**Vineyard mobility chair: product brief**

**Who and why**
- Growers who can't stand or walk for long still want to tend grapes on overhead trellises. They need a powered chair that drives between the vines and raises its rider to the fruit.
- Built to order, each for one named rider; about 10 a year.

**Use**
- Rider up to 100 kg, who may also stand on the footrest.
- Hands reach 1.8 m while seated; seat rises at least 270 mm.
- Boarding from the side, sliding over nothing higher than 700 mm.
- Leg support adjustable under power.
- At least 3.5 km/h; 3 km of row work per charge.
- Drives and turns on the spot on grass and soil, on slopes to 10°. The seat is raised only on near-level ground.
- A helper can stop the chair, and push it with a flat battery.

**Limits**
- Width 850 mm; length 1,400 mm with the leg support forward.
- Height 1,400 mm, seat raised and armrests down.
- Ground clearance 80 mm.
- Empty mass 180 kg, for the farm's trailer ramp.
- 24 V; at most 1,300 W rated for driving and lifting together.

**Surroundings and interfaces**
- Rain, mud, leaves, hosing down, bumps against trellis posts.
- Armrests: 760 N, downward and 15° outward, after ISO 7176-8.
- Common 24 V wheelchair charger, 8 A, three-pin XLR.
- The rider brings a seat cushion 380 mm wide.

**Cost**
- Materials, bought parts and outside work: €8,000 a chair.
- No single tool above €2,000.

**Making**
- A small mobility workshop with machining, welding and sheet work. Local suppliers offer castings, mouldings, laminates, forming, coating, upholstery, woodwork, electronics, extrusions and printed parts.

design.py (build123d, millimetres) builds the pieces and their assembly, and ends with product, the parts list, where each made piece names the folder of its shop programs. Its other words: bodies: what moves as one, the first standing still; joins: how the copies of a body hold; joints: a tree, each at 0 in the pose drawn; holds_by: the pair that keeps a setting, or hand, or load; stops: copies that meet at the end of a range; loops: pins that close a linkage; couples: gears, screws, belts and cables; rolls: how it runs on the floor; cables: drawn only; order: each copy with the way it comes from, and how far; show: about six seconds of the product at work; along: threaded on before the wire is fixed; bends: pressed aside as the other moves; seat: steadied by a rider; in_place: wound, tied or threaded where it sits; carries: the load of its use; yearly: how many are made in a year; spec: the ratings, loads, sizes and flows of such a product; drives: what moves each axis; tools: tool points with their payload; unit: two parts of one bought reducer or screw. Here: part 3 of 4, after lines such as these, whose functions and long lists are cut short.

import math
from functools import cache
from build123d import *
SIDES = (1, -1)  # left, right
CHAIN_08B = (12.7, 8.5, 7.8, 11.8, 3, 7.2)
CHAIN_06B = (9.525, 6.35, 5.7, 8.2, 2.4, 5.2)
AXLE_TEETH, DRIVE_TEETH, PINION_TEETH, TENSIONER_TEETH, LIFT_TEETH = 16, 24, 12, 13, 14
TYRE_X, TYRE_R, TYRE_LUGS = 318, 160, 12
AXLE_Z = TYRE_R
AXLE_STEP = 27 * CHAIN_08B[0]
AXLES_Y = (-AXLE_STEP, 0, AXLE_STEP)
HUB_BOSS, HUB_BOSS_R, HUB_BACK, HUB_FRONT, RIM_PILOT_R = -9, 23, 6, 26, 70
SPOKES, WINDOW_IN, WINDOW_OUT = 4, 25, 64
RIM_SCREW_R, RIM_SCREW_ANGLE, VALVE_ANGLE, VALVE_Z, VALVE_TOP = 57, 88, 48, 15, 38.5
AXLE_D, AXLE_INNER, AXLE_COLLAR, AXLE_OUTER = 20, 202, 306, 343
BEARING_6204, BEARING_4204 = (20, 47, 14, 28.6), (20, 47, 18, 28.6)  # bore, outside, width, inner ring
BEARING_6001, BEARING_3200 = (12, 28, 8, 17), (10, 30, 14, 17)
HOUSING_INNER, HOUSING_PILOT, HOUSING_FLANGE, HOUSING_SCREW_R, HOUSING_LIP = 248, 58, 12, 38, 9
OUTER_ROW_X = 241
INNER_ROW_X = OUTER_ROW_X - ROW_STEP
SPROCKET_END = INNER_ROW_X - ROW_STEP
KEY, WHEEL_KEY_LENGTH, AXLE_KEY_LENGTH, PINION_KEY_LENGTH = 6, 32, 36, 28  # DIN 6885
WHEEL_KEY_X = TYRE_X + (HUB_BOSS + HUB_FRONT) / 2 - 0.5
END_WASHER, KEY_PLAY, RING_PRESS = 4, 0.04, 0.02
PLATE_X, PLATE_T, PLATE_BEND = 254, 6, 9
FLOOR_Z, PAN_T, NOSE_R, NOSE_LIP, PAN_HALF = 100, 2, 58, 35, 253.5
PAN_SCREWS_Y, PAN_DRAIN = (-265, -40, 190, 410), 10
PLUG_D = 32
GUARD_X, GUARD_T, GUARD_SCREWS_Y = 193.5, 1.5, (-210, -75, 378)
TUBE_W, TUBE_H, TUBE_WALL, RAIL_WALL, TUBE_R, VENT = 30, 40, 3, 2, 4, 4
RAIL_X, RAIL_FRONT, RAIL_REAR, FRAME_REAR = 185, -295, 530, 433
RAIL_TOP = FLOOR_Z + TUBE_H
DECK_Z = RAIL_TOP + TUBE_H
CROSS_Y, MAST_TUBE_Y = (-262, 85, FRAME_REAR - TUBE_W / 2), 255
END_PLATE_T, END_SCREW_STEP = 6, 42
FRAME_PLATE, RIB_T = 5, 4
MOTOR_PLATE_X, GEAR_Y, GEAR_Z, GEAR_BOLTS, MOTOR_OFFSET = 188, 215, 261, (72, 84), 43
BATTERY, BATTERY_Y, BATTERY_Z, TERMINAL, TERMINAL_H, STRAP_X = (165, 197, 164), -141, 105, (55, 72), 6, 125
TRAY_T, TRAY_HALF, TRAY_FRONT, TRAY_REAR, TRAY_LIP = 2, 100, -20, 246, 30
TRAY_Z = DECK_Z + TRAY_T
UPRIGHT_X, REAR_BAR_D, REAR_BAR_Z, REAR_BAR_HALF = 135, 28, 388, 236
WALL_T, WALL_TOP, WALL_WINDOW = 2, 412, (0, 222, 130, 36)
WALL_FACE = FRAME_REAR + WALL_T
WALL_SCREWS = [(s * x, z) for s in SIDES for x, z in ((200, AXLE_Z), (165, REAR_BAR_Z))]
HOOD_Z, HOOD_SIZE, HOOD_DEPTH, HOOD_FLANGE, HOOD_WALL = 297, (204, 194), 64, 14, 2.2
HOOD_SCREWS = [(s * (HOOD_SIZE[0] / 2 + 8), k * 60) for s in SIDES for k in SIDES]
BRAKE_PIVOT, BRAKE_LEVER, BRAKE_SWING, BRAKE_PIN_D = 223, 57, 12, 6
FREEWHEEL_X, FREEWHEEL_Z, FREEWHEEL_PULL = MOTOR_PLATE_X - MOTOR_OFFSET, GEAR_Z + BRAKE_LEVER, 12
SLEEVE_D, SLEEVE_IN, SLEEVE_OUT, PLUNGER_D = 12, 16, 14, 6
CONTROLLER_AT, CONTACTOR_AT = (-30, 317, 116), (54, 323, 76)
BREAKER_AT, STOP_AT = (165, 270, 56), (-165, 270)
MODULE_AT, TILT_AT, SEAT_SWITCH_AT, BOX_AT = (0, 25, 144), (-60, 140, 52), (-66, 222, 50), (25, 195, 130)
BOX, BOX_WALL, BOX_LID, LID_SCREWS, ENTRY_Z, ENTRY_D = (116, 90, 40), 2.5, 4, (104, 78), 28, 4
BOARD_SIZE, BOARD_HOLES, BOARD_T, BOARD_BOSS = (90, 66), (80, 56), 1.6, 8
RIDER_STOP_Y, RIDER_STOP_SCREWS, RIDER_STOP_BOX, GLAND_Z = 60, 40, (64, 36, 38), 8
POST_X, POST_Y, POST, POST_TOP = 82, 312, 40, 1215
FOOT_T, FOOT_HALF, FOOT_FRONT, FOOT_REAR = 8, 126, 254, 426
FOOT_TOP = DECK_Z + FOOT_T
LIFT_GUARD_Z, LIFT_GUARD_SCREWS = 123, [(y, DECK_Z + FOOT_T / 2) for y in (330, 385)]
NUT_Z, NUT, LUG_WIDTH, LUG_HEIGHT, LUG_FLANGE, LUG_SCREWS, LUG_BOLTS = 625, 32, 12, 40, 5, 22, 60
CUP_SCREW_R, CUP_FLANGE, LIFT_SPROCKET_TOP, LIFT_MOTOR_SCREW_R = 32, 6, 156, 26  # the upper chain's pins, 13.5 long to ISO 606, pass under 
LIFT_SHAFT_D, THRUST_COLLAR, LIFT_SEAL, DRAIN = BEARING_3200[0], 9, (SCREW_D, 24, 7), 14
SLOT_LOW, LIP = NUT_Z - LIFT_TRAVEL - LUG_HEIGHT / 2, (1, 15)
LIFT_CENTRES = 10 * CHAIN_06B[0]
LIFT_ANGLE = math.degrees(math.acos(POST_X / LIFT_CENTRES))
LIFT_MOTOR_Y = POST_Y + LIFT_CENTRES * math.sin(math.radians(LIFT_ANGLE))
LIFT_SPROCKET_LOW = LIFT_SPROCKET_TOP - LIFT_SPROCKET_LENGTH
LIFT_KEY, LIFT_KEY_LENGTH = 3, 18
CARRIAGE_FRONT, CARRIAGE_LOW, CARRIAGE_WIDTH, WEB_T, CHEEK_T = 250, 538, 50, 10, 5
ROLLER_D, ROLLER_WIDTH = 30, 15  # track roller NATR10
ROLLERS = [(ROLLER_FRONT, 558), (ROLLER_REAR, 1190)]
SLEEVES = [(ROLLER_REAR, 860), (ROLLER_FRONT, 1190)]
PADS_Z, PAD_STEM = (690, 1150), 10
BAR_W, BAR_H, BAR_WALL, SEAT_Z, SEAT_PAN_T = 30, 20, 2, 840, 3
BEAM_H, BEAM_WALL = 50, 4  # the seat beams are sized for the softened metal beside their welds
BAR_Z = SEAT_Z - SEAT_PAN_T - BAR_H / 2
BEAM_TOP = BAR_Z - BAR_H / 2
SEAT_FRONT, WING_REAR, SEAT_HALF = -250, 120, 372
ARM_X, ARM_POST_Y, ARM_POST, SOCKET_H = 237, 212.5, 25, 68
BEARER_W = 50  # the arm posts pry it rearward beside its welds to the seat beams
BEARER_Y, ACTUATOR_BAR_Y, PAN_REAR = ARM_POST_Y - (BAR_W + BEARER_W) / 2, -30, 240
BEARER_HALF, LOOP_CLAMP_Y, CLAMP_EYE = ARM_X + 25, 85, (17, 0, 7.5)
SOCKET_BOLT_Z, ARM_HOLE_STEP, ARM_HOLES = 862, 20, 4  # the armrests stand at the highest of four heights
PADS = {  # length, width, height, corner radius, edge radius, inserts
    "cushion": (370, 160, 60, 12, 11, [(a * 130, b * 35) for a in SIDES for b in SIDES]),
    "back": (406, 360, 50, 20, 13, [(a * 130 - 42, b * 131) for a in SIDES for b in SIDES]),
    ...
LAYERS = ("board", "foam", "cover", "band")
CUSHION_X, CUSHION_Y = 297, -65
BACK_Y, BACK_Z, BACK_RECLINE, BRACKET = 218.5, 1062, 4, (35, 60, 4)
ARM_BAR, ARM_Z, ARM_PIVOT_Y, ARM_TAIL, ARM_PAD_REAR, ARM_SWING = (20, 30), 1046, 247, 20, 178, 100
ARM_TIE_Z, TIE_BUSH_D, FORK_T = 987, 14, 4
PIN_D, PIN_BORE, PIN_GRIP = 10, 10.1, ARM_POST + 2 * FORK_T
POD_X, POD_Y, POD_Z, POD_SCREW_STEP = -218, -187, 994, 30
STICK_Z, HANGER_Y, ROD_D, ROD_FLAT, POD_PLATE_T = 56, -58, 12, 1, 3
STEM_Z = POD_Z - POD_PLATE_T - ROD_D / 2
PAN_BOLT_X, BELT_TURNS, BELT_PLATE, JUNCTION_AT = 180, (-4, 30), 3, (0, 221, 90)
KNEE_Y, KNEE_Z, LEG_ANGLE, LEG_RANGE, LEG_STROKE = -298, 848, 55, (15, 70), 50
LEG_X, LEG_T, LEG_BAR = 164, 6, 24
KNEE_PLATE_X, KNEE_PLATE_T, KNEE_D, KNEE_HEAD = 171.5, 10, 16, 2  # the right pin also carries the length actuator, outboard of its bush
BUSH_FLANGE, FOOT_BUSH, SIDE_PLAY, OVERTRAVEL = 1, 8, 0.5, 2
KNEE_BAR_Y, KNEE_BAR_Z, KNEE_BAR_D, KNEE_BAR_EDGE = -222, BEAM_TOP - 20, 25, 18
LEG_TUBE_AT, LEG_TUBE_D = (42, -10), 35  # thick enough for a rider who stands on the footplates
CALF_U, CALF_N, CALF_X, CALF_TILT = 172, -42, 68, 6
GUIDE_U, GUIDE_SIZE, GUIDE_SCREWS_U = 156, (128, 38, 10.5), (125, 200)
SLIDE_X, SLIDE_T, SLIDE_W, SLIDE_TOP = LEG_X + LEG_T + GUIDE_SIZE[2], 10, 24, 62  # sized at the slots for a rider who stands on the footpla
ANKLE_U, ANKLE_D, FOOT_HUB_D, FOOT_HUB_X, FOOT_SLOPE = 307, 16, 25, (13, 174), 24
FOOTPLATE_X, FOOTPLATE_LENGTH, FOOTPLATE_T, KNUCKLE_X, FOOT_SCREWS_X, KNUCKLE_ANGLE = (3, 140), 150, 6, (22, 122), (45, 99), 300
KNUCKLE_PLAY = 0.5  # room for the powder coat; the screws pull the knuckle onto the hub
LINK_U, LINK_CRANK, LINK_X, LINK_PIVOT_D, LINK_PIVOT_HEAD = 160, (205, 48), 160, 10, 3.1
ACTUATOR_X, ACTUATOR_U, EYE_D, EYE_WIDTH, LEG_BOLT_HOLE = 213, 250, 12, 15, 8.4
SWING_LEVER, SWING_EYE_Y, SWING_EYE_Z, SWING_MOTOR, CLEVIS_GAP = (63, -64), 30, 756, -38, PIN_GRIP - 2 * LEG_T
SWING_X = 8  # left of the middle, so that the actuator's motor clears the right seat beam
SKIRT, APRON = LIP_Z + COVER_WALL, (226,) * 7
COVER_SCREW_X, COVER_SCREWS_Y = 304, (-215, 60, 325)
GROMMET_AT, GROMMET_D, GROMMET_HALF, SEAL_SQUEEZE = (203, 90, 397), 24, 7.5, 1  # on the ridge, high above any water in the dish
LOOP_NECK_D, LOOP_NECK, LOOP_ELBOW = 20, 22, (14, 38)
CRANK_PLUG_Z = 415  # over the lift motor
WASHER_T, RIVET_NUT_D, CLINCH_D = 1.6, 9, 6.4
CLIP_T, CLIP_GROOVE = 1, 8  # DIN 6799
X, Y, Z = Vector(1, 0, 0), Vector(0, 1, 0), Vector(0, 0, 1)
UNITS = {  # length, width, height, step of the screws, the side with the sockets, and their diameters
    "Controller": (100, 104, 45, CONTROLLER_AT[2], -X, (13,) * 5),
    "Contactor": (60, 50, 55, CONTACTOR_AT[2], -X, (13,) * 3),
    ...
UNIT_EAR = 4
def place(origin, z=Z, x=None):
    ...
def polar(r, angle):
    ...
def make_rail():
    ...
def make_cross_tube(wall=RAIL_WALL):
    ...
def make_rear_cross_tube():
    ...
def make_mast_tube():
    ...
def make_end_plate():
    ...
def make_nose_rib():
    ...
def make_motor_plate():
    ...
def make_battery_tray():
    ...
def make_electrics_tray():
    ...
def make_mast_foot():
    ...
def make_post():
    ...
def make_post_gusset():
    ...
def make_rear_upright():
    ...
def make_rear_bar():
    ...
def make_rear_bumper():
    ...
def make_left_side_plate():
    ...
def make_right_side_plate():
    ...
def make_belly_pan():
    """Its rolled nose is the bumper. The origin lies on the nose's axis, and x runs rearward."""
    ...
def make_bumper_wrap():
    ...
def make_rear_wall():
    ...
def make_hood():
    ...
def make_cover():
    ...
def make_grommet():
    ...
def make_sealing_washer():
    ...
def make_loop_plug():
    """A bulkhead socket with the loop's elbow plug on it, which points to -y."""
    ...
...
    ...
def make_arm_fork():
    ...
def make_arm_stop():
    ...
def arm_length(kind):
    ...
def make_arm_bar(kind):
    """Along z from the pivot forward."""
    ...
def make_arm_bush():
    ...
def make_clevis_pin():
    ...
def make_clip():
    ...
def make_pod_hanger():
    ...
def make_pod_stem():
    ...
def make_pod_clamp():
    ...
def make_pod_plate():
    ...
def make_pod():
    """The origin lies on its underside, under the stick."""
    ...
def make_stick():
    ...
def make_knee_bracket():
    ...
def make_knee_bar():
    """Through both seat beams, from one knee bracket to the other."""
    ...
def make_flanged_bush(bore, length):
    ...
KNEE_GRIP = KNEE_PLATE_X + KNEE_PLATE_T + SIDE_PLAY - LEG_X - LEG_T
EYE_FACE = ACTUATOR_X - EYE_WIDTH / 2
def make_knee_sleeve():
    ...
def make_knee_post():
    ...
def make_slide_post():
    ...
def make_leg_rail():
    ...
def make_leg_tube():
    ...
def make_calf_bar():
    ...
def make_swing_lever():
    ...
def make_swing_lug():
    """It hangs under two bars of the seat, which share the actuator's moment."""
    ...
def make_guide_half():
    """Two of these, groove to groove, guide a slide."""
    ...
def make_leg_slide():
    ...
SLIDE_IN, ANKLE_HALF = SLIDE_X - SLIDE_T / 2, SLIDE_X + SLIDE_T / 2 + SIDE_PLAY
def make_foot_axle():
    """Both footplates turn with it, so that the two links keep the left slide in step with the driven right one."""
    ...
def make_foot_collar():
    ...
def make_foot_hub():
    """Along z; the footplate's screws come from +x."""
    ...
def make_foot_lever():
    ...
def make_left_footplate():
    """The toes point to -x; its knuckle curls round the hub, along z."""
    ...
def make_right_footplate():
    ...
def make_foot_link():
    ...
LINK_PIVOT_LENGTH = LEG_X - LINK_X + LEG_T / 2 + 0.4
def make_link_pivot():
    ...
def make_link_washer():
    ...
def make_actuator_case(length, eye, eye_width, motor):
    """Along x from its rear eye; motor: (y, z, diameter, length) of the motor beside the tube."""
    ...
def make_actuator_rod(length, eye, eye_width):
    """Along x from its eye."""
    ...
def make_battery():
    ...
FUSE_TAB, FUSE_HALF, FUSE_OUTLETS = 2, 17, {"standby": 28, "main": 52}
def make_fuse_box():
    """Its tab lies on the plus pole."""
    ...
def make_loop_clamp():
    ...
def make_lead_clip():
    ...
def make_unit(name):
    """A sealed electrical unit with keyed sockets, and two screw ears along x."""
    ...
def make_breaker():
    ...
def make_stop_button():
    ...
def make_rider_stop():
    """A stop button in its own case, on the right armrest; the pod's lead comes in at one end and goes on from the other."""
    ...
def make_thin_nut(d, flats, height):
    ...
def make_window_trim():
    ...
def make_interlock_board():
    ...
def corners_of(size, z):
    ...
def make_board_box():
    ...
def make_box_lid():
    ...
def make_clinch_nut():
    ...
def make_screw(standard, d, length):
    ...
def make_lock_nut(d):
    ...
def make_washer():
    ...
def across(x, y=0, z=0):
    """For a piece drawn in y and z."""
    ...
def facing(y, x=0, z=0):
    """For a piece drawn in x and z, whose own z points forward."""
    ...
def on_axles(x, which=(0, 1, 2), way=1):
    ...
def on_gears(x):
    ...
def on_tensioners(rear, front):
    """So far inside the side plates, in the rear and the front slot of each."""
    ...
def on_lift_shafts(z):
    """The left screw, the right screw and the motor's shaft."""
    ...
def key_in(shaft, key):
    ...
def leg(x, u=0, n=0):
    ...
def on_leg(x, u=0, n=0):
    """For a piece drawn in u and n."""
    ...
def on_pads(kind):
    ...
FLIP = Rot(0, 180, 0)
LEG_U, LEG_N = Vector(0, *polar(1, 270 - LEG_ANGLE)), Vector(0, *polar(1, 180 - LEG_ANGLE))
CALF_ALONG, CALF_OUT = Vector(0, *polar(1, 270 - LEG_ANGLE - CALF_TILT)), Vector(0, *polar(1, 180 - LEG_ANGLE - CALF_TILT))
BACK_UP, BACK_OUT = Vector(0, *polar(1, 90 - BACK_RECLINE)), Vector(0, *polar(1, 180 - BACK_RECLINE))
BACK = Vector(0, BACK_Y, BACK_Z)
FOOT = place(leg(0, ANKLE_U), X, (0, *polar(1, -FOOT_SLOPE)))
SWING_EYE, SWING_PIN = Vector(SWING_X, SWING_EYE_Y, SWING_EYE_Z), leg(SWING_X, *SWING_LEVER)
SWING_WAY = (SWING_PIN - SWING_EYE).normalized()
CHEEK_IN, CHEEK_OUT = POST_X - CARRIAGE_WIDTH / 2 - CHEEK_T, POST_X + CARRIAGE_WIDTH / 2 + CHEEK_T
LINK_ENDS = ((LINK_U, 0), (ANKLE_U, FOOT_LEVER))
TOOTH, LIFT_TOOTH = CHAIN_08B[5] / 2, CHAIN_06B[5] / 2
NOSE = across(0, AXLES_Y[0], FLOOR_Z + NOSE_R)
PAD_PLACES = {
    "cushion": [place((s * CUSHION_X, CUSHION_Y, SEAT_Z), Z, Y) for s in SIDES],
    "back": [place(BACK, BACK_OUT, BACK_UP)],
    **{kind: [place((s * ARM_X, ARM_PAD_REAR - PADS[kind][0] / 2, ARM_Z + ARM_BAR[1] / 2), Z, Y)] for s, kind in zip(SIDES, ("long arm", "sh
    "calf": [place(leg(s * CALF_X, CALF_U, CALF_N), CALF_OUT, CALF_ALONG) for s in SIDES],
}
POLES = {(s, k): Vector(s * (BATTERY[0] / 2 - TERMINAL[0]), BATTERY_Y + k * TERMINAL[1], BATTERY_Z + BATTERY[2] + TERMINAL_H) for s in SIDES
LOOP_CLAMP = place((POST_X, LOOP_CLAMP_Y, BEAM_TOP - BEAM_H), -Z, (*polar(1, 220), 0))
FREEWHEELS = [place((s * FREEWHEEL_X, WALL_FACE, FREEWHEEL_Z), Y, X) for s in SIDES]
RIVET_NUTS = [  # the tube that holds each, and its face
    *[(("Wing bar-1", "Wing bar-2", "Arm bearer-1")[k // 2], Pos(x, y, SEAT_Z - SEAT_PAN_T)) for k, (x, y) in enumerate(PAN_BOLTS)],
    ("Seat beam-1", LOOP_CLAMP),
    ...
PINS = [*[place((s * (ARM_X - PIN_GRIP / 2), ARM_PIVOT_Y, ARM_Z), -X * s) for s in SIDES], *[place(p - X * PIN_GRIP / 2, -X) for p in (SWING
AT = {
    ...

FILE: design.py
    "Right side plate": [Pos(-PLATE_X, 0, 0)],
    "Side plug": on_gears(PLATE_X + PLATE_T),
    "Belly pan": [NOSE],
    "Bumper wrap": [NOSE],
    "Rear wall": [facing(FRAME_REAR + WALL_T / 2)],
    "Window trim": [facing(FRAME_REAR + WALL_T / 2, *WALL_WINDOW[:2])],
    "Hood": [place((0, WALL_FACE, HOOD_Z), Y, -X)],
    "Cover": [Pos(0, 0, 0)],
    "Grommet": [Pos(GROMMET_AT) * Pos(0, 0, -GROMMET_HALF)],
    "Sealing washer": [Pos(GROMMET_AT) * Pos(0, 0, -GROMMET_HALF)],
    "Loop plug": [Pos(GROMMET_AT) * Pos(0, 0, GROMMET_HALF - SEAL_SQUEEZE)],
    "Loop plug nut": [Pos(GROMMET_AT) * Pos(0, 0, SEAL_SQUEEZE - GROMMET_HALF) * FLIP],
    "Crank plug": [Pos(0, LIFT_MOTOR_Y, CRANK_PLUG_Z)],
    "Battery": [place((s * BATTERY[0] / 2, BATTERY_Y, BATTERY_Z), Z, -X * s) for s in SIDES],
    "Battery strap": [across(s * STRAP_X, BATTERY_Y, BATTERY_Z) for s in SIDES],
    "Battery buffer": [place((s * (RAIL_X - TUBE_W / 2), BATTERY_Y, FLOOR_Z + TUBE_H / 2), -X * s, Y) for s in SIDES],
    "Fuse box": [Pos(POLES[1, 1])],
    "Left chain guard": [across(GUARD_X)],
    "Right chain guard": [across(-GUARD_X)],
    "Lift guard": [facing(LIFT_GUARD_Y)],
    "Controller": [place((CONTROLLER_AT[0], WALL_FACE, CONTROLLER_AT[1]), Y, Z)],
    "Contactor": [place((CONTACTOR_AT[0], WALL_FACE, CONTACTOR_AT[1]), Y, Z)],
    "Breaker": [place((BREAKER_AT[0], FRAME_REAR, BREAKER_AT[1]), Y, Z)],
    "Stop button": [place((STOP_AT[0], WALL_FACE, STOP_AT[1]), Y)],
    "Stop button nut": [place((STOP_AT[0], FRAME_REAR, STOP_AT[1]), -Y)],
    "Freewheel sleeve": FREEWHEELS,
    "Freewheel handle": FREEWHEELS,
    "Freewheel nut": [at * Pos(0, 0, -WALL_T) * FLIP for at in FREEWHEELS],
    "Actuator module": [Pos(*MODULE_AT[:2], TRAY_Z)],
    "Tilt switch": [Pos(*TILT_AT[:2], TRAY_Z)],
    "Seat switch": [Pos(*SEAT_SWITCH_AT[:2], TRAY_Z)],
    "Board box": [Pos(*BOX_AT[:2], TRAY_Z)],
    "Box lid": [Pos(*BOX_AT[:2], TRAY_Z + BOX[2])],
    "Interlock board": [Pos(*BOX_AT[:2], TRAY_Z + BOARD_BOSS)],
    "Bearing housing": on_axles(HOUSING_INNER),
    "Axle bearing inner ring": on_axles(AXLE_COLLAR - BEARING_6204[2]),
    "Axle bearing outer ring": on_axles(AXLE_COLLAR - BEARING_6204[2]),
    "Chain bearing inner ring": on_axles(HOUSING_INNER),
    "Chain bearing outer ring": on_axles(HOUSING_INNER),
    "Bearing spacer": on_axles(HOUSING_INNER + BEARING_4204[2]),
    "Axle": on_axles(AXLE_INNER),
    "Axle ring": on_axles(OUTER_ROW_X),
    "Axle key": [at * key_in(AXLE_D, KEY) for at in on_axles(INNER_ROW_X + 1)],
    "Wheel key": [at * key_in(AXLE_D, KEY) for at in on_axles(WHEEL_KEY_X)],
    "Axle sprocket": [*on_axles(OUTER_ROW_X, (1, 2)), *on_axles(INNER_ROW_X, (0, 1))],
    "Sprocket hub": on_axles(SPROCKET_END),
    "Drive sprocket": on_axles(INNER_ROW_X, (2,)),
    "End washer": [*on_axles(SPROCKET_END, way=-1), *on_axles(TYRE_X + HUB_FRONT), *on_gears(INNER_ROW_X), *[place(leg(s * ANKLE_HALF, ANKLE_U), X * s) for s in SIDES]],
    "Wheel": on_axles(TYRE_X),
    "Inner rim": on_axles(TYRE_X),
    "Left tyre": on_axles(TYRE_X)[:3],
    "Right tyre": on_axles(TYRE_X)[3:],
    "Short tensioner post": on_tensioners(0, 0)[::2],
    "Long tensioner post": on_tensioners(0, 0)[1::2],
    "Tensioner": on_tensioners(SHORT_POST, LONG_POST),
    "Tensioner race": on_tensioners(SHORT_POST, LONG_POST),
    "Tensioner clip": [at * Pos(0, 0, BEARING_6001[2] + 0.25) for at in on_tensioners(SHORT_POST, LONG_POST)],
    "Tensioner washer": [at * FLIP for at in on_tensioners(-PLATE_T, -PLATE_T)],
    "Gearmotor": [place((s * MOTOR_PLATE_X, GEAR_Y, GEAR_Z), X * s, Y) for s in SIDES],
    "Gearmotor shaft": on_gears(MOTOR_PLATE_X),
    "Brake lever": [across(s * FREEWHEEL_X, GEAR_Y - BRAKE_PIVOT, GEAR_Z) for s in SIDES],
    "Pinion key": [at * key_in(AXLE_D, KEY) for at in on_gears(PINION_KEY_X)],
    "Pinion": on_gears(INNER_ROW_X),
    "Axle chain": [across(s * (x - TOOTH), y, AXLE_Z) for s in SIDES for x, y in ((INNER_ROW_X, AXLES_Y[0]), (OUTER_ROW_X, AXLES_Y[1]))],
    "Drive chain": [across(s * (INNER_ROW_X - TOOTH), GEAR_Y, GEAR_Z) for s in SIDES],
    "Lead screw": on_lift_shafts(DECK_Z)[:2],
    "Thrust collar": on_lift_shafts(DECK_Z)[:2],
    "Lift seal": [Pos(s * POST_X, POST_Y, FOOT_TOP - LIFT_SEAL[2]) for s in SIDES],

    "Slot lip": [Pos(s * (POST_X - (POST + LIP[0]) / 2), POST_Y + k * (LIP[1] / 2 + 0.1), SLOT_LOW) for s in SIDES for k in SIDES],
    "Lead nut": [place((s * POST_X, POST_Y, NUT_Z), Z, X * s) for s in SIDES],
    "Bearing cup": [Pos(s * POST_X, POST_Y, DECK_Z) for s in SIDES],
    "Lift bearing inner ring": on_lift_shafts(DECK_Z - BEARING_3200[2])[:2],
    "Lift bearing outer ring": on_lift_shafts(DECK_Z - BEARING_3200[2])[:2],
    "Lift spacer": on_lift_shafts(LIFT_SPROCKET_TOP)[:2],
    "Lift key": [at * key_in(LIFT_SHAFT_D, LIFT_KEY) for at in on_lift_shafts(LIFT_KEY_Z)],
    "Lift sprocket": [on_lift_shafts(LIFT_SPROCKET_TOP)[0], on_lift_shafts(LIFT_SPROCKET_LOW)[1] * FLIP],
    "Twin sprocket": on_lift_shafts(LIFT_SPROCKET_TOP)[2:],
    "Lift washer": [at * FLIP for at in on_lift_shafts(LIFT_SPROCKET_LOW)],
    "Lift chain": [on_lift_shafts(LIFT_SPROCKET_TOP - LIFT_TOOTH)[0] * Rot(0, 0, 180), on_lift_shafts(LIFT_SPROCKET_LOW + LIFT_TOOTH)[1]],
    "Lift motor": on_lift_shafts(FOOT_TOP)[2:],
    "Lift motor shaft": on_lift_shafts(FOOT_TOP)[2:],
    "Carriage web": [facing(CARRIAGE_FRONT + WEB_T / 2, s * POST_X, CARRIAGE_LOW) for s in SIDES],
    "Outer cheek": [across(s * (CHEEK_OUT - CHEEK_T / 2)) for s in SIDES],
    "Inner cheek": [across(s * (CHEEK_IN + CHEEK_T / 2)) for s in SIDES],
    "Carriage tie": [facing(CARRIAGE_FRONT, 0, 1100)],
    "Nut lug": [place((s * CHEEK_IN, POST_Y, NUT_Z), X * s, Z) for s in SIDES],
    "Slide pad": [place((s * (CHEEK_IN + CHEEK_T), POST_Y, z), X * s) for s in SIDES for z in PADS_Z],
    "Glide": [place((s * (CHEEK_OUT - CHEEK_T), POST_Y, z), -X * s) for s in SIDES for z in PADS_Z],
    "Glide nut": [place((s * CHEEK_OUT, POST_Y, z), X * s) for s in SIDES for z in PADS_Z],
    "Roller": [across(s * POST_X, *at) for s in SIDES for at in ROLLERS],
    "Roller race": [across(s * POST_X, *at) for s in SIDES for at in ROLLERS],
    "Roller spacer": [place((s * POST_X + k * ROLLER_WIDTH / 2, *at), X * k) for s in SIDES for at in ROLLERS for k in SIDES],
    "Guide sleeve": [across(s * POST_X - CARRIAGE_WIDTH / 2, *at) for s in SIDES for at in SLEEVES],
    "Seat beam": [facing(CARRIAGE_FRONT, s * POST_X, BEAM_TOP - BEAM_H / 2) for s in SIDES],
    "Wing bar": [across(0, y, BAR_Z) for y in WING_BARS_Y],
    "Wing edge": [facing(CUSHION_Y, s * (SEAT_HALF - BAR_W / 2), BAR_Z) for s in SIDES],
    "Arm bearer": [across(0, BEARER_Y, BAR_Z)],
    "Actuator bar": [across(0, ACTUATOR_BAR_Y, BAR_Z)],
    "Arm socket": [Pos(s * ARM_X, ARM_POST_Y, BEAM_TOP) for s in SIDES],
    "Back bracket": [place(BACK + BACK_UP * a + X * s * CHEEK_OUT, BACK_UP * s, X * s) for s in SIDES for a, _ in PADS["back"][5][::2]],
    "Knee bracket": [across(s * (KNEE_PLATE_X + KNEE_PLATE_T / 2), KNEE_Y, KNEE_Z) for s in SIDES],
    "Knee bar": [across(0, KNEE_BAR_Y, KNEE_BAR_Z)],
    "Swing lug": [across(SWING_X + s * (CLEVIS_GAP + LEG_T) / 2, SWING_EYE_Y, SWING_EYE_Z) for s in SIDES],
    "Bar cap": [place((s * SEAT_HALF, y, BAR_Z), X * s, Y) for y in WING_BARS_Y for s in SIDES],
    "Bearer cap": [place((s * BEARER_HALF, BEARER_Y, BAR_Z), X * s, Y) for s in SIDES],
    "Beam cap": [facing(SEAT_FRONT, s * POST_X, BEAM_TOP - BEAM_H / 2) for s in SIDES],
    "Tie cap": [place((s * (ARM_X + ARM_POST / 2), ARM_POST_Y + ARM_POST, ARM_TIE_Z), X * s, Y) for s in SIDES],
    "Rail cap": [place((s * RAIL_X, y, FLOOR_Z + TUBE_H / 2), way, X) for s in SIDES for y, way in ((RAIL_FRONT, -Y), (RAIL_REAR, Y))],
    "Rivet nut": [at * FLIP for _, at in RIVET_NUTS],
    "Loop clamp": [LOOP_CLAMP],
    "Lead clip": [*[place((CARRIAGE_WIDTH / 2 - POST_X, y, BEAM_TOP - BEAM_H / 2), X, -Z) for y in (40, -170)], place((-ARM_POST / 2 - ARM_X, ARM_POST_Y, ARM_TIE_Z - 32), -X, Y),
                  *[place((-ARM_BAR[0] / 2 - ARM_X, y, ARM_Z), -X, Z) for y in (150, -25)]],
    "Seat pan": [Pos(0, 0, SEAT_Z)],
    "Junction box": [Pos(*JUNCTION_AT[:2], SEAT_Z - SEAT_PAN_T) * FLIP],
    "Belt tongue": [Pos(*PAN_BOLTS[2], SEAT_Z) * Rot(0, 0, 180 + BELT_TURNS[0])],
    "Belt buckle": [Pos(*PAN_BOLTS[3], SEAT_Z) * Rot(0, 0, -BELT_TURNS[1])],
    **{f"{kind.capitalize()} {layer}": PAD_PLACES[kind] for kind in PADS for layer in LAYERS},
    "Wood insert": [at for kind in PADS for at in on_pads(kind)],
    "Arm post": [Pos(s * ARM_X, ARM_POST_Y, ARM_POST_LOW) for s in SIDES],
    "Arm tie": [across(0, ARM_POST_Y + ARM_POST, ARM_TIE_Z)],
    "Tie bush": [facing(CARRIAGE_FRONT - ARM_POST, s * POST_X, ARM_TIE_Z) for s in SIDES],
    "Arm fork": [across(s * ARM_X + k * (ARM_POST + FORK_T) / 2, ARM_PIVOT_Y, ARM_Z) for s in SIDES for k in SIDES],
    "Arm stop": [across(s * ARM_X, ARM_PIVOT_Y, ARM_Z) * Rot(0, 0, -ARM_SWING) * place((-31, ARM_BAR[1] / 2, 0), Y, X) for s in SIDES],
    "Long arm bar": [facing(ARM_PIVOT_Y, ARM_X, ARM_Z)],
    "Short arm bar": [facing(ARM_PIVOT_Y, -ARM_X, ARM_Z)],
    "Arm cap": [place((s * ARM_X, ARM_PIVOT_Y + y, ARM_Z), way, X) for s, kind in zip(SIDES, ("long arm", "short arm")) for y, way in ((-arm_length(kind), -Y), (ARM_TAIL, Y))],
    "Arm bush": [place((s * ARM_X + k * ARM_BAR[0] / 2, ARM_PIVOT_Y, ARM_Z), X * k) for s in SIDES for k in SIDES],
    "Clevis pin": PINS,
    "Clip": [at * Pos(0, 0, -PIN_GRIP - 0.25 - CLIP_T) for at in PINS],
    "Pod hanger": [Pos(-ARM_X, HANGER_Y, ARM_POST_TOP) * FLIP],
    "Pod clamp": [Pos(-ARM_X, HANGER_Y, STEM_Z)],
    "Pod stem": [place((POD_X, POD_Y - 18, STEM_Z), Y, X)],
    "Pod plate": [Pos(POD_X, POD_Y, POD_Z)],
    "Joystick pod": [Pos(POD_X, POD_Y, POD_Z)],
    "Joystick": [Pos(POD_X, POD_Y, POD_Z + STICK_Z)],
    "Rider stop": [place((-ARM_X - ARM_BAR[0] / 2, RIDER_STOP_Y, ARM_Z), -X, Y)],
    "Knee bush": [place(leg(s * KNEE_PLATE_X), -X * s) for s in SIDES],
    "Knee sleeve": [place(leg(LEG_X + LEG_T), X)],
    "Knee post": [place(leg(-LEG_X - LEG_T), -X)],
    "Slide post": [place(leg(-SLIDE_X - SLIDE_T / 2, ACTUATOR_U), -X)],
    "Leg rail": [on_leg(s * (LEG_X + LEG_T / 2)) for s in SIDES],
    "Leg tube": [on_leg(0, *LEG_TUBE_AT)],
    "Calf bar": [place(leg(0, CALF_U, CALF_N), CALF_OUT, X)],
    "Swing lever": [on_leg(SWING_X + s * (CLEVIS_GAP + LEG_T) / 2) for s in SIDES],
    "Guide half": [place(leg(s * SLIDE_X, GUIDE_U), X * s * k, LEG_U) for k in SIDES for s in SIDES],
    "Leg slide": [on_leg(s * SLIDE_X) for s in SIDES],
    "Foot axle": [FOOT],
    "Foot collar": [FOOT * Pos(0, 0, SIDE_PLAY / 2 - FOOT_HUB_X[0])],
    "Foot hub": [FOOT, FOOT * Rot(180, 0, 0)],
    "Foot bush": [place(leg(s * SLIDE_IN, ANKLE_U), -X * s) for s in SIDES],
    "Foot lever": [on_leg(s * (LEG_X + LEG_T / 2), ANKLE_U) for s in SIDES],
    "Left footplate": [FOOT * Pos(-KNUCKLE_PLAY / 2, 0, 0)],
    "Right footplate": [FOOT * Pos(-KNUCKLE_PLAY / 2, 0, 0)],
    "Foot link": [on_leg(s * LINK_X) for s in SIDES],
    "Link pivot": [place(leg(s * LEG_X, *end), -X * s) for end in LINK_ENDS for s in SIDES],
    "Link washer": [place(leg(s * LEG_X, *end), -X * s) for end in LINK_ENDS for s in SIDES],
    "Length actuator": [place(leg(-ACTUATOR_X, ACTUATOR_U), X, -LEG_U)],
    "Length rod": [place(leg(-ACTUATOR_X), X, LEG_U)],
    "Swing actuator": [place(SWING_EYE, X, SWING_WAY)],
    "Swing rod": [place(SWING_PIN, X, -SWING_WAY)],
    "Eye washer": [place(leg(-EYE_FACE - EYE_WIDTH - SIDE_PLAY, u), -X) for u in (0, ACTUATOR_U)],
}
WALL_EARS, TRAY_EARS, PAN_EARS = [[AT[name][0] * Pos(k * (UNITS[name][3] if name in UNITS else BOX_AT[2]) / 2, 0, 0) for name in names for k in SIDES]
                                  for names in (("Controller", "Contactor"), ("Actuator module", "Tilt switch", "Seat switch", "Board box"), ("Junction box",))]
HOOD_EARS = [AT["Hood"][0] * Pos(*at) for at in HOOD_SCREWS]
AT["Clinch nut"] = [at * Pos(0, 0, -t) * FLIP for places, t in ((HOOD_EARS + WALL_EARS, WALL_T), (TRAY_EARS, TRAY_T)) for at in places]

SCREWS = {  # standard, thread, length, places; all that have no lock nut are set with thread locker, but for those on the batteries, the board and its box
    "Side plate screw": ("ISO7380", 6, 12, [place((s * (PLATE_X + PLATE_T), y, AXLE_Z + k * END_SCREW_STEP), X * s) for s in SIDES for y in CROSS_Y for k in SIDES]),
    "Housing screw": ("ISO7380", 8, 16, [at * Pos(*polar(HOUSING_SCREW_R, 45 + 90 * k)) for at in on_axles(PLATE_X, way=-1) for k in range(4)]),
    "Axle screw": ("ISO4017", 8, 25, [at * Pos(0, 0, END_WASHER) for at in AT["End washer"][:12]]),
    "Pinion screw": ("ISO4762", 8, 20, [at * Pos(0, 0, END_WASHER) for at in AT["End washer"][12:14]]),
    "Rim screw": ("ISO4762", 6, 20, [at * Pos(*polar(RIM_SCREW_R, RIM_SCREW_ANGLE + k * 360 / SPOKES), HUB_BACK - 8) * FLIP for at in AT["Wheel"] for k in range(SPOKES)]),
    "Tensioner bolt": ("ISO7380", 8, 16, [at * Pos(0, 0, WASHER_T) for at in AT["Tensioner washer"]]),
    "Gearmotor screw": ("ISO7380", 8, 16, [at * Pos(a * GEAR_BOLTS[0] / 2, b * GEAR_BOLTS[1] / 2, FRAME_PLATE) for at in AT["Gearmotor"] for a in SIDES for b in SIDES]),
    "Cup screw": ("ISO7380", 6, 12, [at * Pos(k * CUP_SCREW_R, 0, -CUP_FLANGE) * FLIP for at in AT["Bearing cup"] for k in SIDES]),
    "Lift motor screw": ("ISO4762", 5, 16, [AT["Lift motor"][0] * Pos(*polar(LIFT_MOTOR_SCREW_R, 45 + 90 * k), -FOOT_T) * FLIP for k in range(4)]),
    "Lift shaft screw": ("ISO4762", 4, 16, [at * Pos(0, 0, END_WASHER) for at in AT["Lift washer"]]),
    "Pan screw": ("ISO7380", 6, 16, [Pos(s * RAIL_X, y, FLOOR_Z - PAN_T) * FLIP for s in SIDES for y in PAN_SCREWS_Y]),
    "Guard screw": ("ISO7380", 6, 12, [Pos(s * RAIL_X, y, RAIL_TOP + GUARD_T) for s in SIDES for y in GUARD_SCREWS_Y]),
    "Lift guard screw": ("ISO7380", 4, 10, [place((s * (FOOT_HALF + GUARD_T), y, z), X * s) for s in SIDES for y, z in LIFT_GUARD_SCREWS]),
    "Pole bolt": ("ISO4017", 6, 12, [Pos(p + Z * FUSE_TAB * (pole == (1, 1))) for pole, p in POLES.items()]),
    "Wall screw": ("ISO7380", 6, 16, [place((x, WALL_FACE, z), Y) for x, z in WALL_SCREWS]),
    "Breaker screw": ("ISO7380", 5, 10, [place((BREAKER_AT[0], WALL_FACE, BREAKER_AT[1] + k * BREAKER_AT[2] / 2), Y) for k in SIDES]),
    "Hood screw": ("ISO7380", 5, 8, [at * Pos(0, 0, HOOD_WALL) for at in HOOD_EARS]),
    "Cover screw": ("ISO7380", 5, 8, [Pos(s * COVER_SCREW_X, y, SKIRT) for s in SIDES for y in COVER_SCREWS_Y]),
    "Unit screw": ("ISO7380", 5, 10, [at * Pos(0, 0, UNIT_EAR) for at in WALL_EARS + TRAY_EARS]),
    "Box screw": ("ISO7380", 5, 16, [at * Pos(0, 0, -SEAT_PAN_T) * FLIP for at in PAN_EARS]),
    "Loop clamp screw": ("ISO7380", 6, 12, [LOOP_CLAMP * Pos(0, 0, 2)]),
    "Board screw": ("ISO4762", 3, 6, [AT["Interlock board"][0] * Pos(at) for at in corners_of(BOARD_HOLES, BOARD_T)]),
    "Lid screw": ("ISO4762", 3, 12, [AT["Box lid"][0] * Pos(at) for at in corners_of(LID_SCREWS, BOX_LID)]),
    "Roller bolt": ("ISO7380", 10, 75, [place((s * CHEEK_IN, *at), -X * s) for ats in (ROLLERS, SLEEVES) for s in SIDES for at in ats]),
    "Lug screw": ("ISO7380", 5, 10, [at * Pos(k * LUG_BOLTS / 2, 0, -LUG_FLANGE) * FLIP for at in AT["Nut lug"] for k in SIDES]),
    "Lead nut screw": ("ISO7380", 6, 25, [at * Pos(k * LUG_SCREWS / 2, 0, -LUG_FLANGE) * FLIP for at in AT["Nut lug"] for k in SIDES]),
    "Seat pan screw": ("ISO7380", 6, 16, [Pos(x, y, SEAT_Z + BELT_PLATE * (y == WING_BARS_Y[1])) for x, y in PAN_BOLTS]),
    "Pad screw": ("ISO7380", 6, 12, [at * Pos(0, 0, -grip) * FLIP for kind, grip in (("cushion", SEAT_PAN_T), ("back", BRACKET[2]), ("calf", LEG_T)) for at in on_pads(kind)]),
    "Arm pad screw": ("ISO7380", 6, 12, [at * Pos(0, 0, -TUBE_WALL) * FLIP for kind in ("long arm", "short arm") for at in on_pads(kind)]),
    "Socket bolt": ("ISO4762", 6, 40, [place((s * (ARM_X + BAR_W / 2), ARM_POST_Y, SOCKET_BOLT_Z), X * s) for s in SIDES]),
    "Arm tie screw": ("ISO7380", 8, 35, AT["Tie bush"]),
    "Clamp screw": ("ISO4026", 8, 10, [place((x + way * (ROD_D / 2 - ROD_FLAT + 10), HANGER_Y, STEM_Z), X * way) for x, way in ((-ARM_X, -1), (POD_X, 1))]),
    "Rider stop screw": ("ISO7380", 5, 30, [AT["Rider stop"][0] * Pos(k * RIDER_STOP_SCREWS / 2, 0, -ARM_BAR[0]) * FLIP for k in SIDES]),
    "Pod screw": ("ISO7380", 5, 10, [AT["Pod plate"][0] * Pos(k * POD_SCREW_STEP / 2, 0, -POD_PLATE_T) * FLIP for k in SIDES]),
    "Knee bolt": ("ISO7380", 8, 30, [AT["Knee sleeve"][0] * Pos(0, 0, KNEE_GRIP + KNEE_HEAD)]),
    "Knee post bolt": ("ISO4762", 8, 70, [AT["Eye washer"][0] * Pos(0, 0, WASHER_T)]),
    "Slide post bolt": ("ISO7380", 8, 60, [AT["Eye washer"][1] * Pos(0, 0, WASHER_T)]),
    "Guide screw": ("ISO7380", 6, 30, [place(leg(s * (SLIDE_X + GUIDE_SIZE[2]), u), X * s) for s in SIDES for u in GUIDE_SCREWS_U]),
    "Foot axle screw": ("ISO7380", 8, 16, [at * Pos(0, 0, END_WASHER) for at in AT["End washer"][14:]]),
    "Footplate screw": ("ISO7380", 6, 20, [FOOT * place((FOOT_HUB_D / 2 + FOOTPLATE_T, 0, s * x), X) for s in SIDES for x in FOOT_SCREWS_X]),
    "Link screw": ("ISO7380", 5, 16, [at * Pos(0, 0, LINK_PIVOT_LENGTH + LINK_PIVOT_HEAD) for at in AT["Link pivot"]]),
}
NUTS = {  # thread, places
    "Roller nut": (10, [place((s * CHEEK_OUT, *at), X * s) for ats in (ROLLERS, SLEEVES) for s in SIDES for at in ats]),
    "Box nut": (5, [at * Pos(0, 0, UNIT_EAR) for at in PAN_EARS]),
    "Socket nut": (6, [place((s * (ARM_X - BAR_W / 2), ARM_POST_Y, SOCKET_BOLT_Z), -X * s) for s in SIDES]),
    "Leg nut": (8, [*[place(leg(s * LEG_X), -X * s) for s in SIDES], place(leg(-SLIDE_IN, ACTUATOR_U), X)]),
}
AT |= {name: row[-1] for name, row in (SCREWS | NUTS).items()}

if __name__ == "__main__":
    assembly = Compound(children=[
        *[at * make_rail() for at in AT["Rail"]],  # Rail
        *[at * make_rear_bumper() for at in AT["Rear bumper"]],  # Rear bumper
        *[at * make_cross_tube() for at in AT["Cross tube"]],  # Cross tube
        *[at * make_rear_cross_tube() for at in AT["Rear cross tube"]],  # Rear cross tube
        *[at * make_mast_tube() for at in AT["Mast tube"]],  # Mast tube
        *[at * make_end_plate() for at in AT["End plate"]],  # End plate
        *[at * make_nose_rib() for at in AT["Nose rib"]],  # Nose rib
        *[at * make_motor_plate() for at in AT["Motor plate"]],  # Motor plate
        *[at * make_battery_tray() for at in AT["Battery tray"]],  # Battery tray
        *[at * make_electrics_tray() for at in AT["Electrics tray"]],  # Electrics tray
        *[at * make_mast_foot() for at in AT["Mast foot"]],  # Mast foot
        *[at * make_post() for at in AT["Post"]],  # Post
        *[at * make_post_gusset() for at in AT["Post gusset"]],  # Post gusset
        *[at * make_rear_upright() for at in AT["Rear upright"]],  # Rear upright
        *[at * make_rear_bar() for at in AT["Rear bar"]],  # Rear bar
        *[at * make_round_plug(REAR_BAR_D - 2 * RAIL_WALL + 0.8, 14, 34, 12) for at in AT["Rear bar cap"]],  # Rear bar cap
        *[at * make_tube_cap(POST, POST, TUBE_WALL, 5) for at in AT["Post cap"]],  # Post cap
        *[at * make_left_side_plate() for at in AT["Left side plate"]],  # Left side plate
        *[at * make_right_side_plate() for at in AT["Right side plate"]],  # Right side plate
        *[at * make_round_plug(PLUG_D, PLATE_T, 38, 4) for at in AT["Side plug"]],  # Side plug
        *[at * make_belly_pan() for at in AT["Belly pan"]],  # Belly pan
        *[at * make_bumper_wrap() for at in AT["Bumper wrap"]],  # Bumper wrap
        *[at * make_rear_wall() for at in AT["Rear wall"]],  # Rear wall
        *[at * make_window_trim() for at in AT["Window trim"]],  # Window trim
        *[at * make_hood() for at in AT["Hood"]],  # Hood
        *[at * make_cover() for at in AT["Cover"]],  # Cover
        *[at * make_grommet() for at in AT["Grommet"]],  # Grommet
        *[at * make_sealing_washer() for at in AT["Sealing washer"]],  # Sealing washer
        *[at * make_loop_plug() for at in AT["Loop plug"]],  # Loop plug
        *[at * make_thin_nut(LOOP_NECK_D, 26, 6) for at in AT["Loop plug nut"]],  # Loop plug nut
        *[at * make_crank_plug() for at in AT["Crank plug"]],  # Crank plug
        *[at * make_battery() for at in AT["Battery"]],  # Battery
        *[at * make_battery_strap() for at in AT["Battery strap"]],  # Battery strap
        *[at * make_battery_buffer() for at in AT["Battery buffer"]],  # Battery buffer
        *[at * make_fuse_box() for at in AT["Fuse box"]],  # Fuse box
        *[at * make_left_chain_guard() for at in AT["Left chain guard"]],  # Left chain guard
        *[at * make_right_chain_guard() for at in AT["Right chain guard"]],  # Right chain guard
        *[at * make_lift_guard() for at in AT["Lift guard"]],  # Lift guard
        *[at * make_unit("Controller") for at in AT["Controller"]],  # Controller
        *[at * make_unit("Contactor") for at in AT["Contactor"]],  # Contactor
        *[at * make_breaker() for at in AT["Breaker"]],  # Breaker
        *[at * make_stop_button() for at in AT["Stop button"]],  # Stop button
        *[at * make_thin_nut(22, 27, 5) for at in AT["Stop button nut"]],  # Stop button nut
        *[at * make_freewheel_sleeve() for at in AT["Freewheel sleeve"]],  # Freewheel sleeve
        *[at * make_freewheel_handle() for at in AT["Freewheel handle"]],  # Freewheel handle
        *[at * make_thin_nut(SLEEVE_D, 15, 3) for at in AT["Freewheel nut"]],  # Freewheel nut
        *[at * make_unit("Actuator module") for at in AT["Actuator module"]],  # Actuator module
        *[at * make_unit("Tilt switch") for at in AT["Tilt switch"]],  # Tilt switch
        *[at * make_unit("Seat switch") for at in AT["Seat switch"]],  # Seat switch
        *[at * make_board_box() for at in AT["Board box"]],  # Board box
        *[at * make_box_lid() for at in AT["Box lid"]],  # Box lid
        *[at * make_interlock_board() for at in AT["Interlock board"]],  # Interlock board
        *[at * make_bearing_housing() for at in AT["Bearing housing"]],  # Bearing housing
        *[at * make_inner_ring(BEARING_6204) for at in AT["Axle bearing inner ring"]],  # Axle bearing inner ring
        *[at * make_outer_ring(BEARING_6204) for at in AT["Axle bearing outer ring"]],  # Axle bearing outer ring
        *[at * make_inner_ring(BEARING_4204) for at in AT["Chain bearing inner ring"]],  # Chain bearing inner ring
        *[at * make_outer_ring(BEARING_4204) for at in AT["Chain bearing outer ring"]],  # Chain bearing outer ring
        *[at * make_bearing_spacer() for at in AT["Bearing spacer"]],  # Bearing spacer
        *[at * make_axle() for at in AT["Axle"]],  # Axle
        *[at * make_axle_ring() for at in AT["Axle ring"]],  # Axle ring
        *[at * make_key(KEY, AXLE_KEY_LENGTH) for at in AT["Axle key"]],  # Axle key
        *[at * make_key(KEY, WHEEL_KEY_LENGTH) for at in AT["Wheel key"]],  # Wheel key
        *[at * make_plate_wheel(AXLE_TEETH) for at in AT["Axle sprocket"]],  # Axle sprocket
        *[at * make_sprocket_hub() for at in AT["Sprocket hub"]],  # Sprocket hub
        *[at * make_plate_wheel(DRIVE_TEETH) for at in AT["Drive sprocket"]],  # Drive sprocket
        *[at * make_end_washer() for at in AT["End washer"]],  # End washer
        *[at * make_wheel() for at in AT["Wheel"]],  # Wheel
        *[at * make_inner_rim() for at in AT["Inner rim"]],  # Inner rim
        *[at * make_tyre(1) for at in AT["Left tyre"]],  # Left tyre
        *[at * make_tyre(-1) for at in AT["Right tyre"]],  # Right tyre
        *[at * make_tensioner_post(SHORT_POST) for at in AT["Short tensioner post"]],  # Short tensioner post
        *[at * make_tensioner_post(LONG_POST) for at in AT["Long tensioner post"]],  # Long tensioner post
        *[at * make_tensioner() for at in AT["Tensioner"]],  # Tensioner
        *[at * make_inner_ring(BEARING_6001) for at in AT["Tensioner race"]],  # Tensioner race
        *[at * make_clip() for at in AT["Tensioner clip"]],  # Tensioner clip
        *[at * make_washer() for at in AT["Tensioner washer"]],  # Tensioner washer
        *[at * make_gearmotor() for at in AT["Gearmotor"]],  # Gearmotor
        *[at * make_gearmotor_shaft() for at in AT["Gearmotor shaft"]],  # Gearmotor shaft
        *[at * make_brake_lever() for at in AT["Brake lever"]],  # Brake lever
        *[at * make_key(KEY, PINION_KEY_LENGTH) for at in AT["Pinion key"]],  # Pinion key
        *[at * make_pinion() for at in AT["Pinion"]],  # Pinion
        *[at * make_chain(CHAIN_08B, AXLE_TEETH, AXLE_TEETH, (AXLE_STEP, 0)) for at in AT["Axle chain"]],  # Axle chain
        *[at * make_chain(CHAIN_08B, PINION_TEETH, DRIVE_TEETH, (AXLE_STEP - GEAR_Y, AXLE_Z - GEAR_Z)) for at in AT["Drive chain"]],  # Drive chain
        *[at * make_lead_screw() for at in AT["Lead screw"]],  # Lead screw
        *[at * make_thrust_collar() for at in AT["Thrust collar"]],  # Thrust collar
        *[at * make_lift_seal() for at in AT["Lift seal"]],  # Lift seal
        *[at * make_slot_lip() for at in AT["Slot lip"]],  # Slot lip
        *[at * make_lead_nut() for at in AT["Lead nut"]],  # Lead nut
        *[at * make_bearing_cup() for at in AT["Bearing cup"]],  # Bearing cup
        *[at * make_inner_ring(BEARING_3200) for at in AT["Lift bearing inner ring"]],  # Lift bearing inner ring
        *[at * make_outer_ring(BEARING_3200) for at in AT["Lift bearing outer ring"]],  # Lift bearing outer ring
        *[at * make_lift_spacer() for at in AT["Lift spacer"]],  # Lift spacer
        *[at * make_key(LIFT_KEY, LIFT_KEY_LENGTH) for at in AT["Lift key"]],  # Lift key

        *[at * make_lift_sprocket(0) for at in AT["Lift sprocket"]],  # Lift sprocket
        *[at * make_lift_sprocket(-LIFT_ANGLE, LIFT_ANGLE) for at in AT["Twin sprocket"]],  # Twin sprocket
        *[at * make_lift_washer() for at in AT["Lift washer"]],  # Lift washer
        *[at * make_chain(CHAIN_06B, LIFT_TEETH, LIFT_TEETH, (LIFT_CENTRES, 0)) for at in AT["Lift chain"]],  # Lift chain
        *[at * make_lift_motor() for at in AT["Lift motor"]],  # Lift motor
        *[at * make_lift_motor_shaft() for at in AT["Lift motor shaft"]],  # Lift motor shaft
        *[at * make_carriage_web() for at in AT["Carriage web"]],  # Carriage web
        *[at * make_outer_cheek() for at in AT["Outer cheek"]],  # Outer cheek
        *[at * make_inner_cheek() for at in AT["Inner cheek"]],  # Inner cheek
        *[at * make_carriage_tie() for at in AT["Carriage tie"]],  # Carriage tie
        *[at * make_nut_lug() for at in AT["Nut lug"]],  # Nut lug
        *[at * make_slide_pad() for at in AT["Slide pad"]],  # Slide pad
        *[at * make_glide() for at in AT["Glide"]],  # Glide
        *[at * make_thin_nut(8, 13, 4) for at in AT["Glide nut"]],  # Glide nut
        *[at * make_roller() for at in AT["Roller"]],  # Roller
        *[at * make_roller_race() for at in AT["Roller race"]],  # Roller race
        *[at * make_roller_spacer() for at in AT["Roller spacer"]],  # Roller spacer
        *[at * make_guide_sleeve() for at in AT["Guide sleeve"]],  # Guide sleeve
        *[at * make_seat_beam() for at in AT["Seat beam"]],  # Seat beam
        *[at * make_wing_bar() for at in AT["Wing bar"]],  # Wing bar
        *[at * make_wing_edge() for at in AT["Wing edge"]],  # Wing edge
        *[at * make_arm_bearer() for at in AT["Arm bearer"]],  # Arm bearer
        *[at * make_actuator_bar() for at in AT["Actuator bar"]],  # Actuator bar
        *[at * make_arm_socket() for at in AT["Arm socket"]],  # Arm socket
        *[at * make_back_bracket() for at in AT["Back bracket"]],  # Back bracket
        *[at * make_knee_bracket() for at in AT["Knee bracket"]],  # Knee bracket
        *[at * make_knee_bar() for at in AT["Knee bar"]],  # Knee bar
        *[at * make_swing_lug() for at in AT["Swing lug"]],  # Swing lug
        *[at * make_tube_cap(BAR_W, BAR_H, TUBE_WALL, 2) for at in AT["Bar cap"]],  # Bar cap
        *[at * make_tube_cap(BEARER_W, BAR_H, TUBE_WALL, 2) for at in AT["Bearer cap"]],  # Bearer cap
        *[at * make_tube_cap(CARRIAGE_WIDTH, BEAM_H, BEAM_WALL, 2) for at in AT["Beam cap"]],  # Beam cap
        *[at * make_tube_cap(ARM_POST, ARM_POST, TUBE_WALL, 3) for at in AT["Tie cap"]],  # Tie cap
        *[at * make_tube_cap(TUBE_W, TUBE_H, RAIL_WALL, 3) for at in AT["Rail cap"]],  # Rail cap
        *[at * make_rivet_nut() for at in AT["Rivet nut"]],  # Rivet nut
        *[at * make_loop_clamp() for at in AT["Loop clamp"]],  # Loop clamp
        *[at * make_lead_clip() for at in AT["Lead clip"]],  # Lead clip
        *[at * make_seat_pan() for at in AT["Seat pan"]],  # Seat pan
        *[at * make_unit("Junction box") for at in AT["Junction box"]],  # Junction box
        *[at * make_belt(190, 42, 7) for at in AT["Belt tongue"]],  # Belt tongue
        *[at * make_belt(190, 58, 16) for at in AT["Belt buckle"]],  # Belt buckle
        *[at * make_pad_board("cushion") for at in AT["Cushion board"]],  # Cushion board
        *[at * make_pad_foam("cushion") for at in AT["Cushion foam"]],  # Cushion foam
        *[at * make_pad_cover("cushion") for at in AT["Cushion cover"]],  # Cushion cover
        *[at * make_pad_band("cushion") for at in AT["Cushion band"]],  # Cushion band
        *[at * make_pad_board("back") for at in AT["Back board"]],  # Back board
        *[at * make_pad_foam("back") for at in AT["Back foam"]],  # Back foam
        *[at * make_pad_cover("back") for at in AT["Back cover"]],  # Back cover
        *[at * make_pad_band("back") for at in AT["Back band"]],  # Back band
        *[at * make_pad_board("long arm") for at in AT["Long arm board"]],  # Long arm board
        *[at * make_pad_foam("long arm") for at in AT["Long arm foam"]],  # Long arm foam
        *[at * make_pad_cover("long arm") for at in AT["Long arm cover"]],  # Long arm cover
        *[at * make_pad_band("long arm") for at in AT["Long arm band"]],  # Long arm band
        *[at * make_pad_board("short arm") for at in AT["Short arm board"]],  # Short arm board
        *[at * make_pad_foam("short arm") for at in AT["Short arm foam"]],  # Short arm foam
        *[at * make_pad_cover("short arm") for at in AT["Short arm cover"]],  # Short arm cover
        *[at * make_pad_band("short arm") for at in AT["Short arm band"]],  # Short arm band
        *[at * make_pad_board("calf") for at in AT["Calf board"]],  # Calf board
        *[at * make_pad_foam("calf") for at in AT["Calf foam"]],  # Calf foam
        *[at * make_pad_cover("calf") for at in AT["Calf cover"]],  # Calf cover
        *[at * make_pad_band("calf") for at in AT["Calf band"]],  # Calf band
        *[at * make_wood_insert() for at in AT["Wood insert"]],  # Wood insert
        *[at * make_arm_post() for at in AT["Arm post"]],  # Arm post
        *[at * make_arm_tie() for at in AT["Arm tie"]],  # Arm tie
        *[at * make_tie_bush() for at in AT["Tie bush"]],  # Tie bush
        *[at * make_arm_fork() for at in AT["Arm fork"]],  # Arm fork
        *[at * make_arm_stop() for at in AT["Arm stop"]],  # Arm stop
        *[at * make_arm_bar("long arm") for at in AT["Long arm bar"]],  # Long arm bar
        *[at * make_arm_bar("short arm") for at in AT["Short arm bar"]],  # Short arm bar
        *[at * make_tube_cap(*ARM_BAR, TUBE_WALL, 3) for at in AT["Arm cap"]],  # Arm cap
        *[at * make_arm_bush() for at in AT["Arm bush"]],  # Arm bush
        *[at * make_clevis_pin() for at in AT["Clevis pin"]],  # Clevis pin
        *[at * make_clip() for at in AT["Clip"]],  # Clip
        *[at * make_pod_hanger() for at in AT["Pod hanger"]],  # Pod hanger
        *[at * make_pod_clamp() for at in AT["Pod clamp"]],  # Pod clamp
        *[at * make_pod_stem() for at in AT["Pod stem"]],  # Pod stem
        *[at * make_pod_plate() for at in AT["Pod plate"]],  # Pod plate
        *[at * make_pod() for at in AT["Joystick pod"]],  # Joystick pod
        *[at * make_stick() for at in AT["Joystick"]],  # Joystick
        *[at * make_rider_stop() for at in AT["Rider stop"]],  # Rider stop
        *[at * make_flanged_bush(KNEE_D, KNEE_PLATE_T - BUSH_FLANGE) for at in AT["Knee bush"]],  # Knee bush
        *[at * make_knee_sleeve() for at in AT["Knee sleeve"]],  # Knee sleeve
        *[at * make_knee_post() for at in AT["Knee post"]],  # Knee post
        *[at * make_slide_post() for at in AT["Slide post"]],  # Slide post
        *[at * make_leg_rail() for at in AT["Leg rail"]],  # Leg rail
        *[at * make_leg_tube() for at in AT["Leg tube"]],  # Leg tube
        *[at * make_calf_bar() for at in AT["Calf bar"]],  # Calf bar
        *[at * make_swing_lever() for at in AT["Swing lever"]],  # Swing lever
        *[at * make_guide_half() for at in AT["Guide half"]],  # Guide half
        *[at * make_leg_slide() for at in AT["Leg slide"]],  # Leg slide
        *[at * make_foot_axle() for at in AT["Foot axle"]],  # Foot axle
        *[at * make_foot_collar() for at in AT["Foot collar"]],  # Foot collar
        *[at * make_foot_hub() for at in AT["Foot hub"]],  # Foot hub
        *[at * make_flanged_bush(ANKLE_D, FOOT_BUSH) for at in AT["Foot bush"]],  # Foot bush
        *[at * make_foot_lever() for at in AT["Foot lever"]],  # Foot lever
        *[at * make_left_footplate() for at in AT["Left footplate"]],  # Left footplate
        *[at * make_right_footplate() for at in AT["Right footplate"]],  # Right footplate
        *[at * make_foot_link() for at in AT["Foot link"]],  # Foot link
        *[at * make_link_pivot() for at in AT["Link pivot"]],  # Link pivot
        *[at * make_link_washer() for at in AT["Link washer"]],  # Link washer
        *[at * make_actuator_case(222, EYE_D, EYE_WIDTH, (38, 0, 38, 72)) for at in AT["Length actuator"]],  # Length actuator
        *[at * make_actuator_rod(200, EYE_D, EYE_WIDTH) for at in AT["Length rod"]],  # Length rod
        *[at * make_actuator_case(235, PIN_D, CLEVIS_GAP - 0.6, (0, SWING_MOTOR, 44, 105)) for at in AT["Swing actuator"]],  # Swing actuator
        *[at * make_actuator_rod(215, PIN_D, CLEVIS_GAP - 0.6) for at in AT["Swing rod"]],  # Swing rod
        *[at * make_washer() for at in AT["Eye washer"]],  # Eye washer
        *[at * make_clinch_nut() for at in AT["Clinch nut"]],  # Clinch nut
        *[at * make_screw(*SCREWS["Side plate screw"][:3]) for at in AT["Side plate screw"]],  # Side plate screw
        *[at * make_screw(*SCREWS["Housing screw"][:3]) for at in AT["Housing screw"]],  # Housing screw
        *[at * make_screw(*SCREWS["Axle screw"][:3]) for at in AT["Axle screw"]],  # Axle screw
        *[at * make_screw(*SCREWS["Pinion screw"][:3]) for at in AT["Pinion screw"]],  # Pinion screw
        *[at * make_screw(*SCREWS["Rim screw"][:3]) for at in AT["Rim screw"]],  # Rim screw
        *[at * make_screw(*SCREWS["Tensioner bolt"][:3]) for at in AT["Tensioner bolt"]],  # Tensioner bolt
        *[at * make_screw(*SCREWS["Gearmotor screw"][:3]) for at in AT["Gearmotor screw"]],  # Gearmotor screw
        *[at * make_screw(*SCREWS["Cup screw"][:3]) for at in AT["Cup screw"]],  # Cup screw
        *[at * make_screw(*SCREWS["Lift motor screw"][:3]) for at in AT["Lift motor screw"]],  # Lift motor screw
        *[at * make_screw(*SCREWS["Lift shaft screw"][:3]) for at in AT["Lift shaft screw"]],  # Lift shaft screw
        *[at * make_screw(*SCREWS["Pan screw"][:3]) for at in AT["Pan screw"]],  # Pan screw
        *[at * make_screw(*SCREWS["Guard screw"][:3]) for at in AT["Guard screw"]],  # Guard screw
        *[at * make_screw(*SCREWS["Lift guard screw"][:3]) for at in AT["Lift guard screw"]],  # Lift guard screw
        *[at * make_screw(*SCREWS["Pole bolt"][:3]) for at in AT["Pole bolt"]],  # Pole bolt
        *[at * make_screw(*SCREWS["Wall screw"][:3]) for at in AT["Wall screw"]],  # Wall screw
        *[at * make_screw(*SCREWS["Breaker screw"][:3]) for at in AT["Breaker screw"]],  # Breaker screw
        *[at * make_screw(*SCREWS["Hood screw"][:3]) for at in AT["Hood screw"]],  # Hood screw
        *[at * make_screw(*SCREWS["Cover screw"][:3]) for at in AT["Cover screw"]],  # Cover screw
        *[at * make_screw(*SCREWS["Unit screw"][:3]) for at in AT["Unit screw"]],  # Unit screw
        *[at * make_screw(*SCREWS["Box screw"][:3]) for at in AT["Box screw"]],  # Box screw
        *[at * make_screw(*SCREWS["Loop clamp screw"][:3]) for at in AT["Loop clamp screw"]],  # Loop clamp screw
        *[at * make_screw(*SCREWS["Board screw"][:3]) for at in AT["Board screw"]],  # Board screw
        *[at * make_screw(*SCREWS["Lid screw"][:3]) for at in AT["Lid screw"]],  # Lid screw
        *[at * make_screw(*SCREWS["Roller bolt"][:3]) for at in AT["Roller bolt"]],  # Roller bolt
        *[at * make_screw(*SCREWS["Lug screw"][:3]) for at in AT["Lug screw"]],  # Lug screw
        *[at * make_screw(*SCREWS["Lead nut screw"][:3]) for at in AT["Lead nut screw"]],  # Lead nut screw
        *[at * make_screw(*SCREWS["Seat pan screw"][:3]) for at in AT["Seat pan screw"]],  # Seat pan screw
        *[at * make_screw(*SCREWS["Pad screw"][:3]) for at in AT["Pad screw"]],  # Pad screw
        *[at * make_screw(*SCREWS["Arm pad screw"][:3]) for at in AT["Arm pad screw"]],  # Arm pad screw
        *[at * make_screw(*SCREWS["Socket bolt"][:3]) for at in AT["Socket bolt"]],  # Socket bolt
        *[at * make_screw(*SCREWS["Arm tie screw"][:3]) for at in AT["Arm tie screw"]],  # Arm tie screw
        *[at * make_screw(*SCREWS["Clamp screw"][:3]) for at in AT["Clamp screw"]],  # Clamp screw
        *[at * make_screw(*SCREWS["Rider stop screw"][:3]) for at in AT["Rider stop screw"]],  # Rider stop screw
        *[at * make_screw(*SCREWS["Pod screw"][:3]) for at in AT["Pod screw"]],  # Pod screw
        *[at * make_screw(*SCREWS["Knee bolt"][:3]) for at in AT["Knee bolt"]],  # Knee bolt
        *[at * make_screw(*SCREWS["Knee post bolt"][:3]) for at in AT["Knee post bolt"]],  # Knee post bolt
        *[at * make_screw(*SCREWS["Slide post bolt"][:3]) for at in AT["Slide post bolt"]],  # Slide post bolt
        *[at * make_screw(*SCREWS["Guide screw"][:3]) for at in AT["Guide screw"]],  # Guide screw
        *[at * make_screw(*SCREWS["Foot axle screw"][:3]) for at in AT["Foot axle screw"]],  # Foot axle screw
        *[at * make_screw(*SCREWS["Footplate screw"][:3]) for at in AT["Footplate screw"]],  # Footplate screw
        *[at * make_screw(*SCREWS["Link screw"][:3]) for at in AT["Link screw"]],  # Link screw
        *[at * make_lock_nut(NUTS["Roller nut"][0]) for at in AT["Roller nut"]],  # Roller nut
        *[at * make_lock_nut(NUTS["Box nut"][0]) for at in AT["Box nut"]],  # Box nut
        *[at * make_lock_nut(NUTS["Socket nut"][0]) for at in AT["Socket nut"]],  # Socket nut
        *[at * make_lock_nut(NUTS["Leg nut"][0]) for at in AT["Leg nut"]],  # Leg nut
    ])


# ---------------------------------------------------------------- the product
def each(name, *numbers):
    """The names of these copies of a piece, or of all."""
    return [f"{name}-{k}" for k in numbers or range(1, len(AT[name]) + 1)]


def every(*names):
    return [copy for name in names for copy in each(name)]


def made(material, finish, *names):
    return {name: {"folder": name.lower().replace(" ", "_"), "material": material, "finish": finish} for name in names}
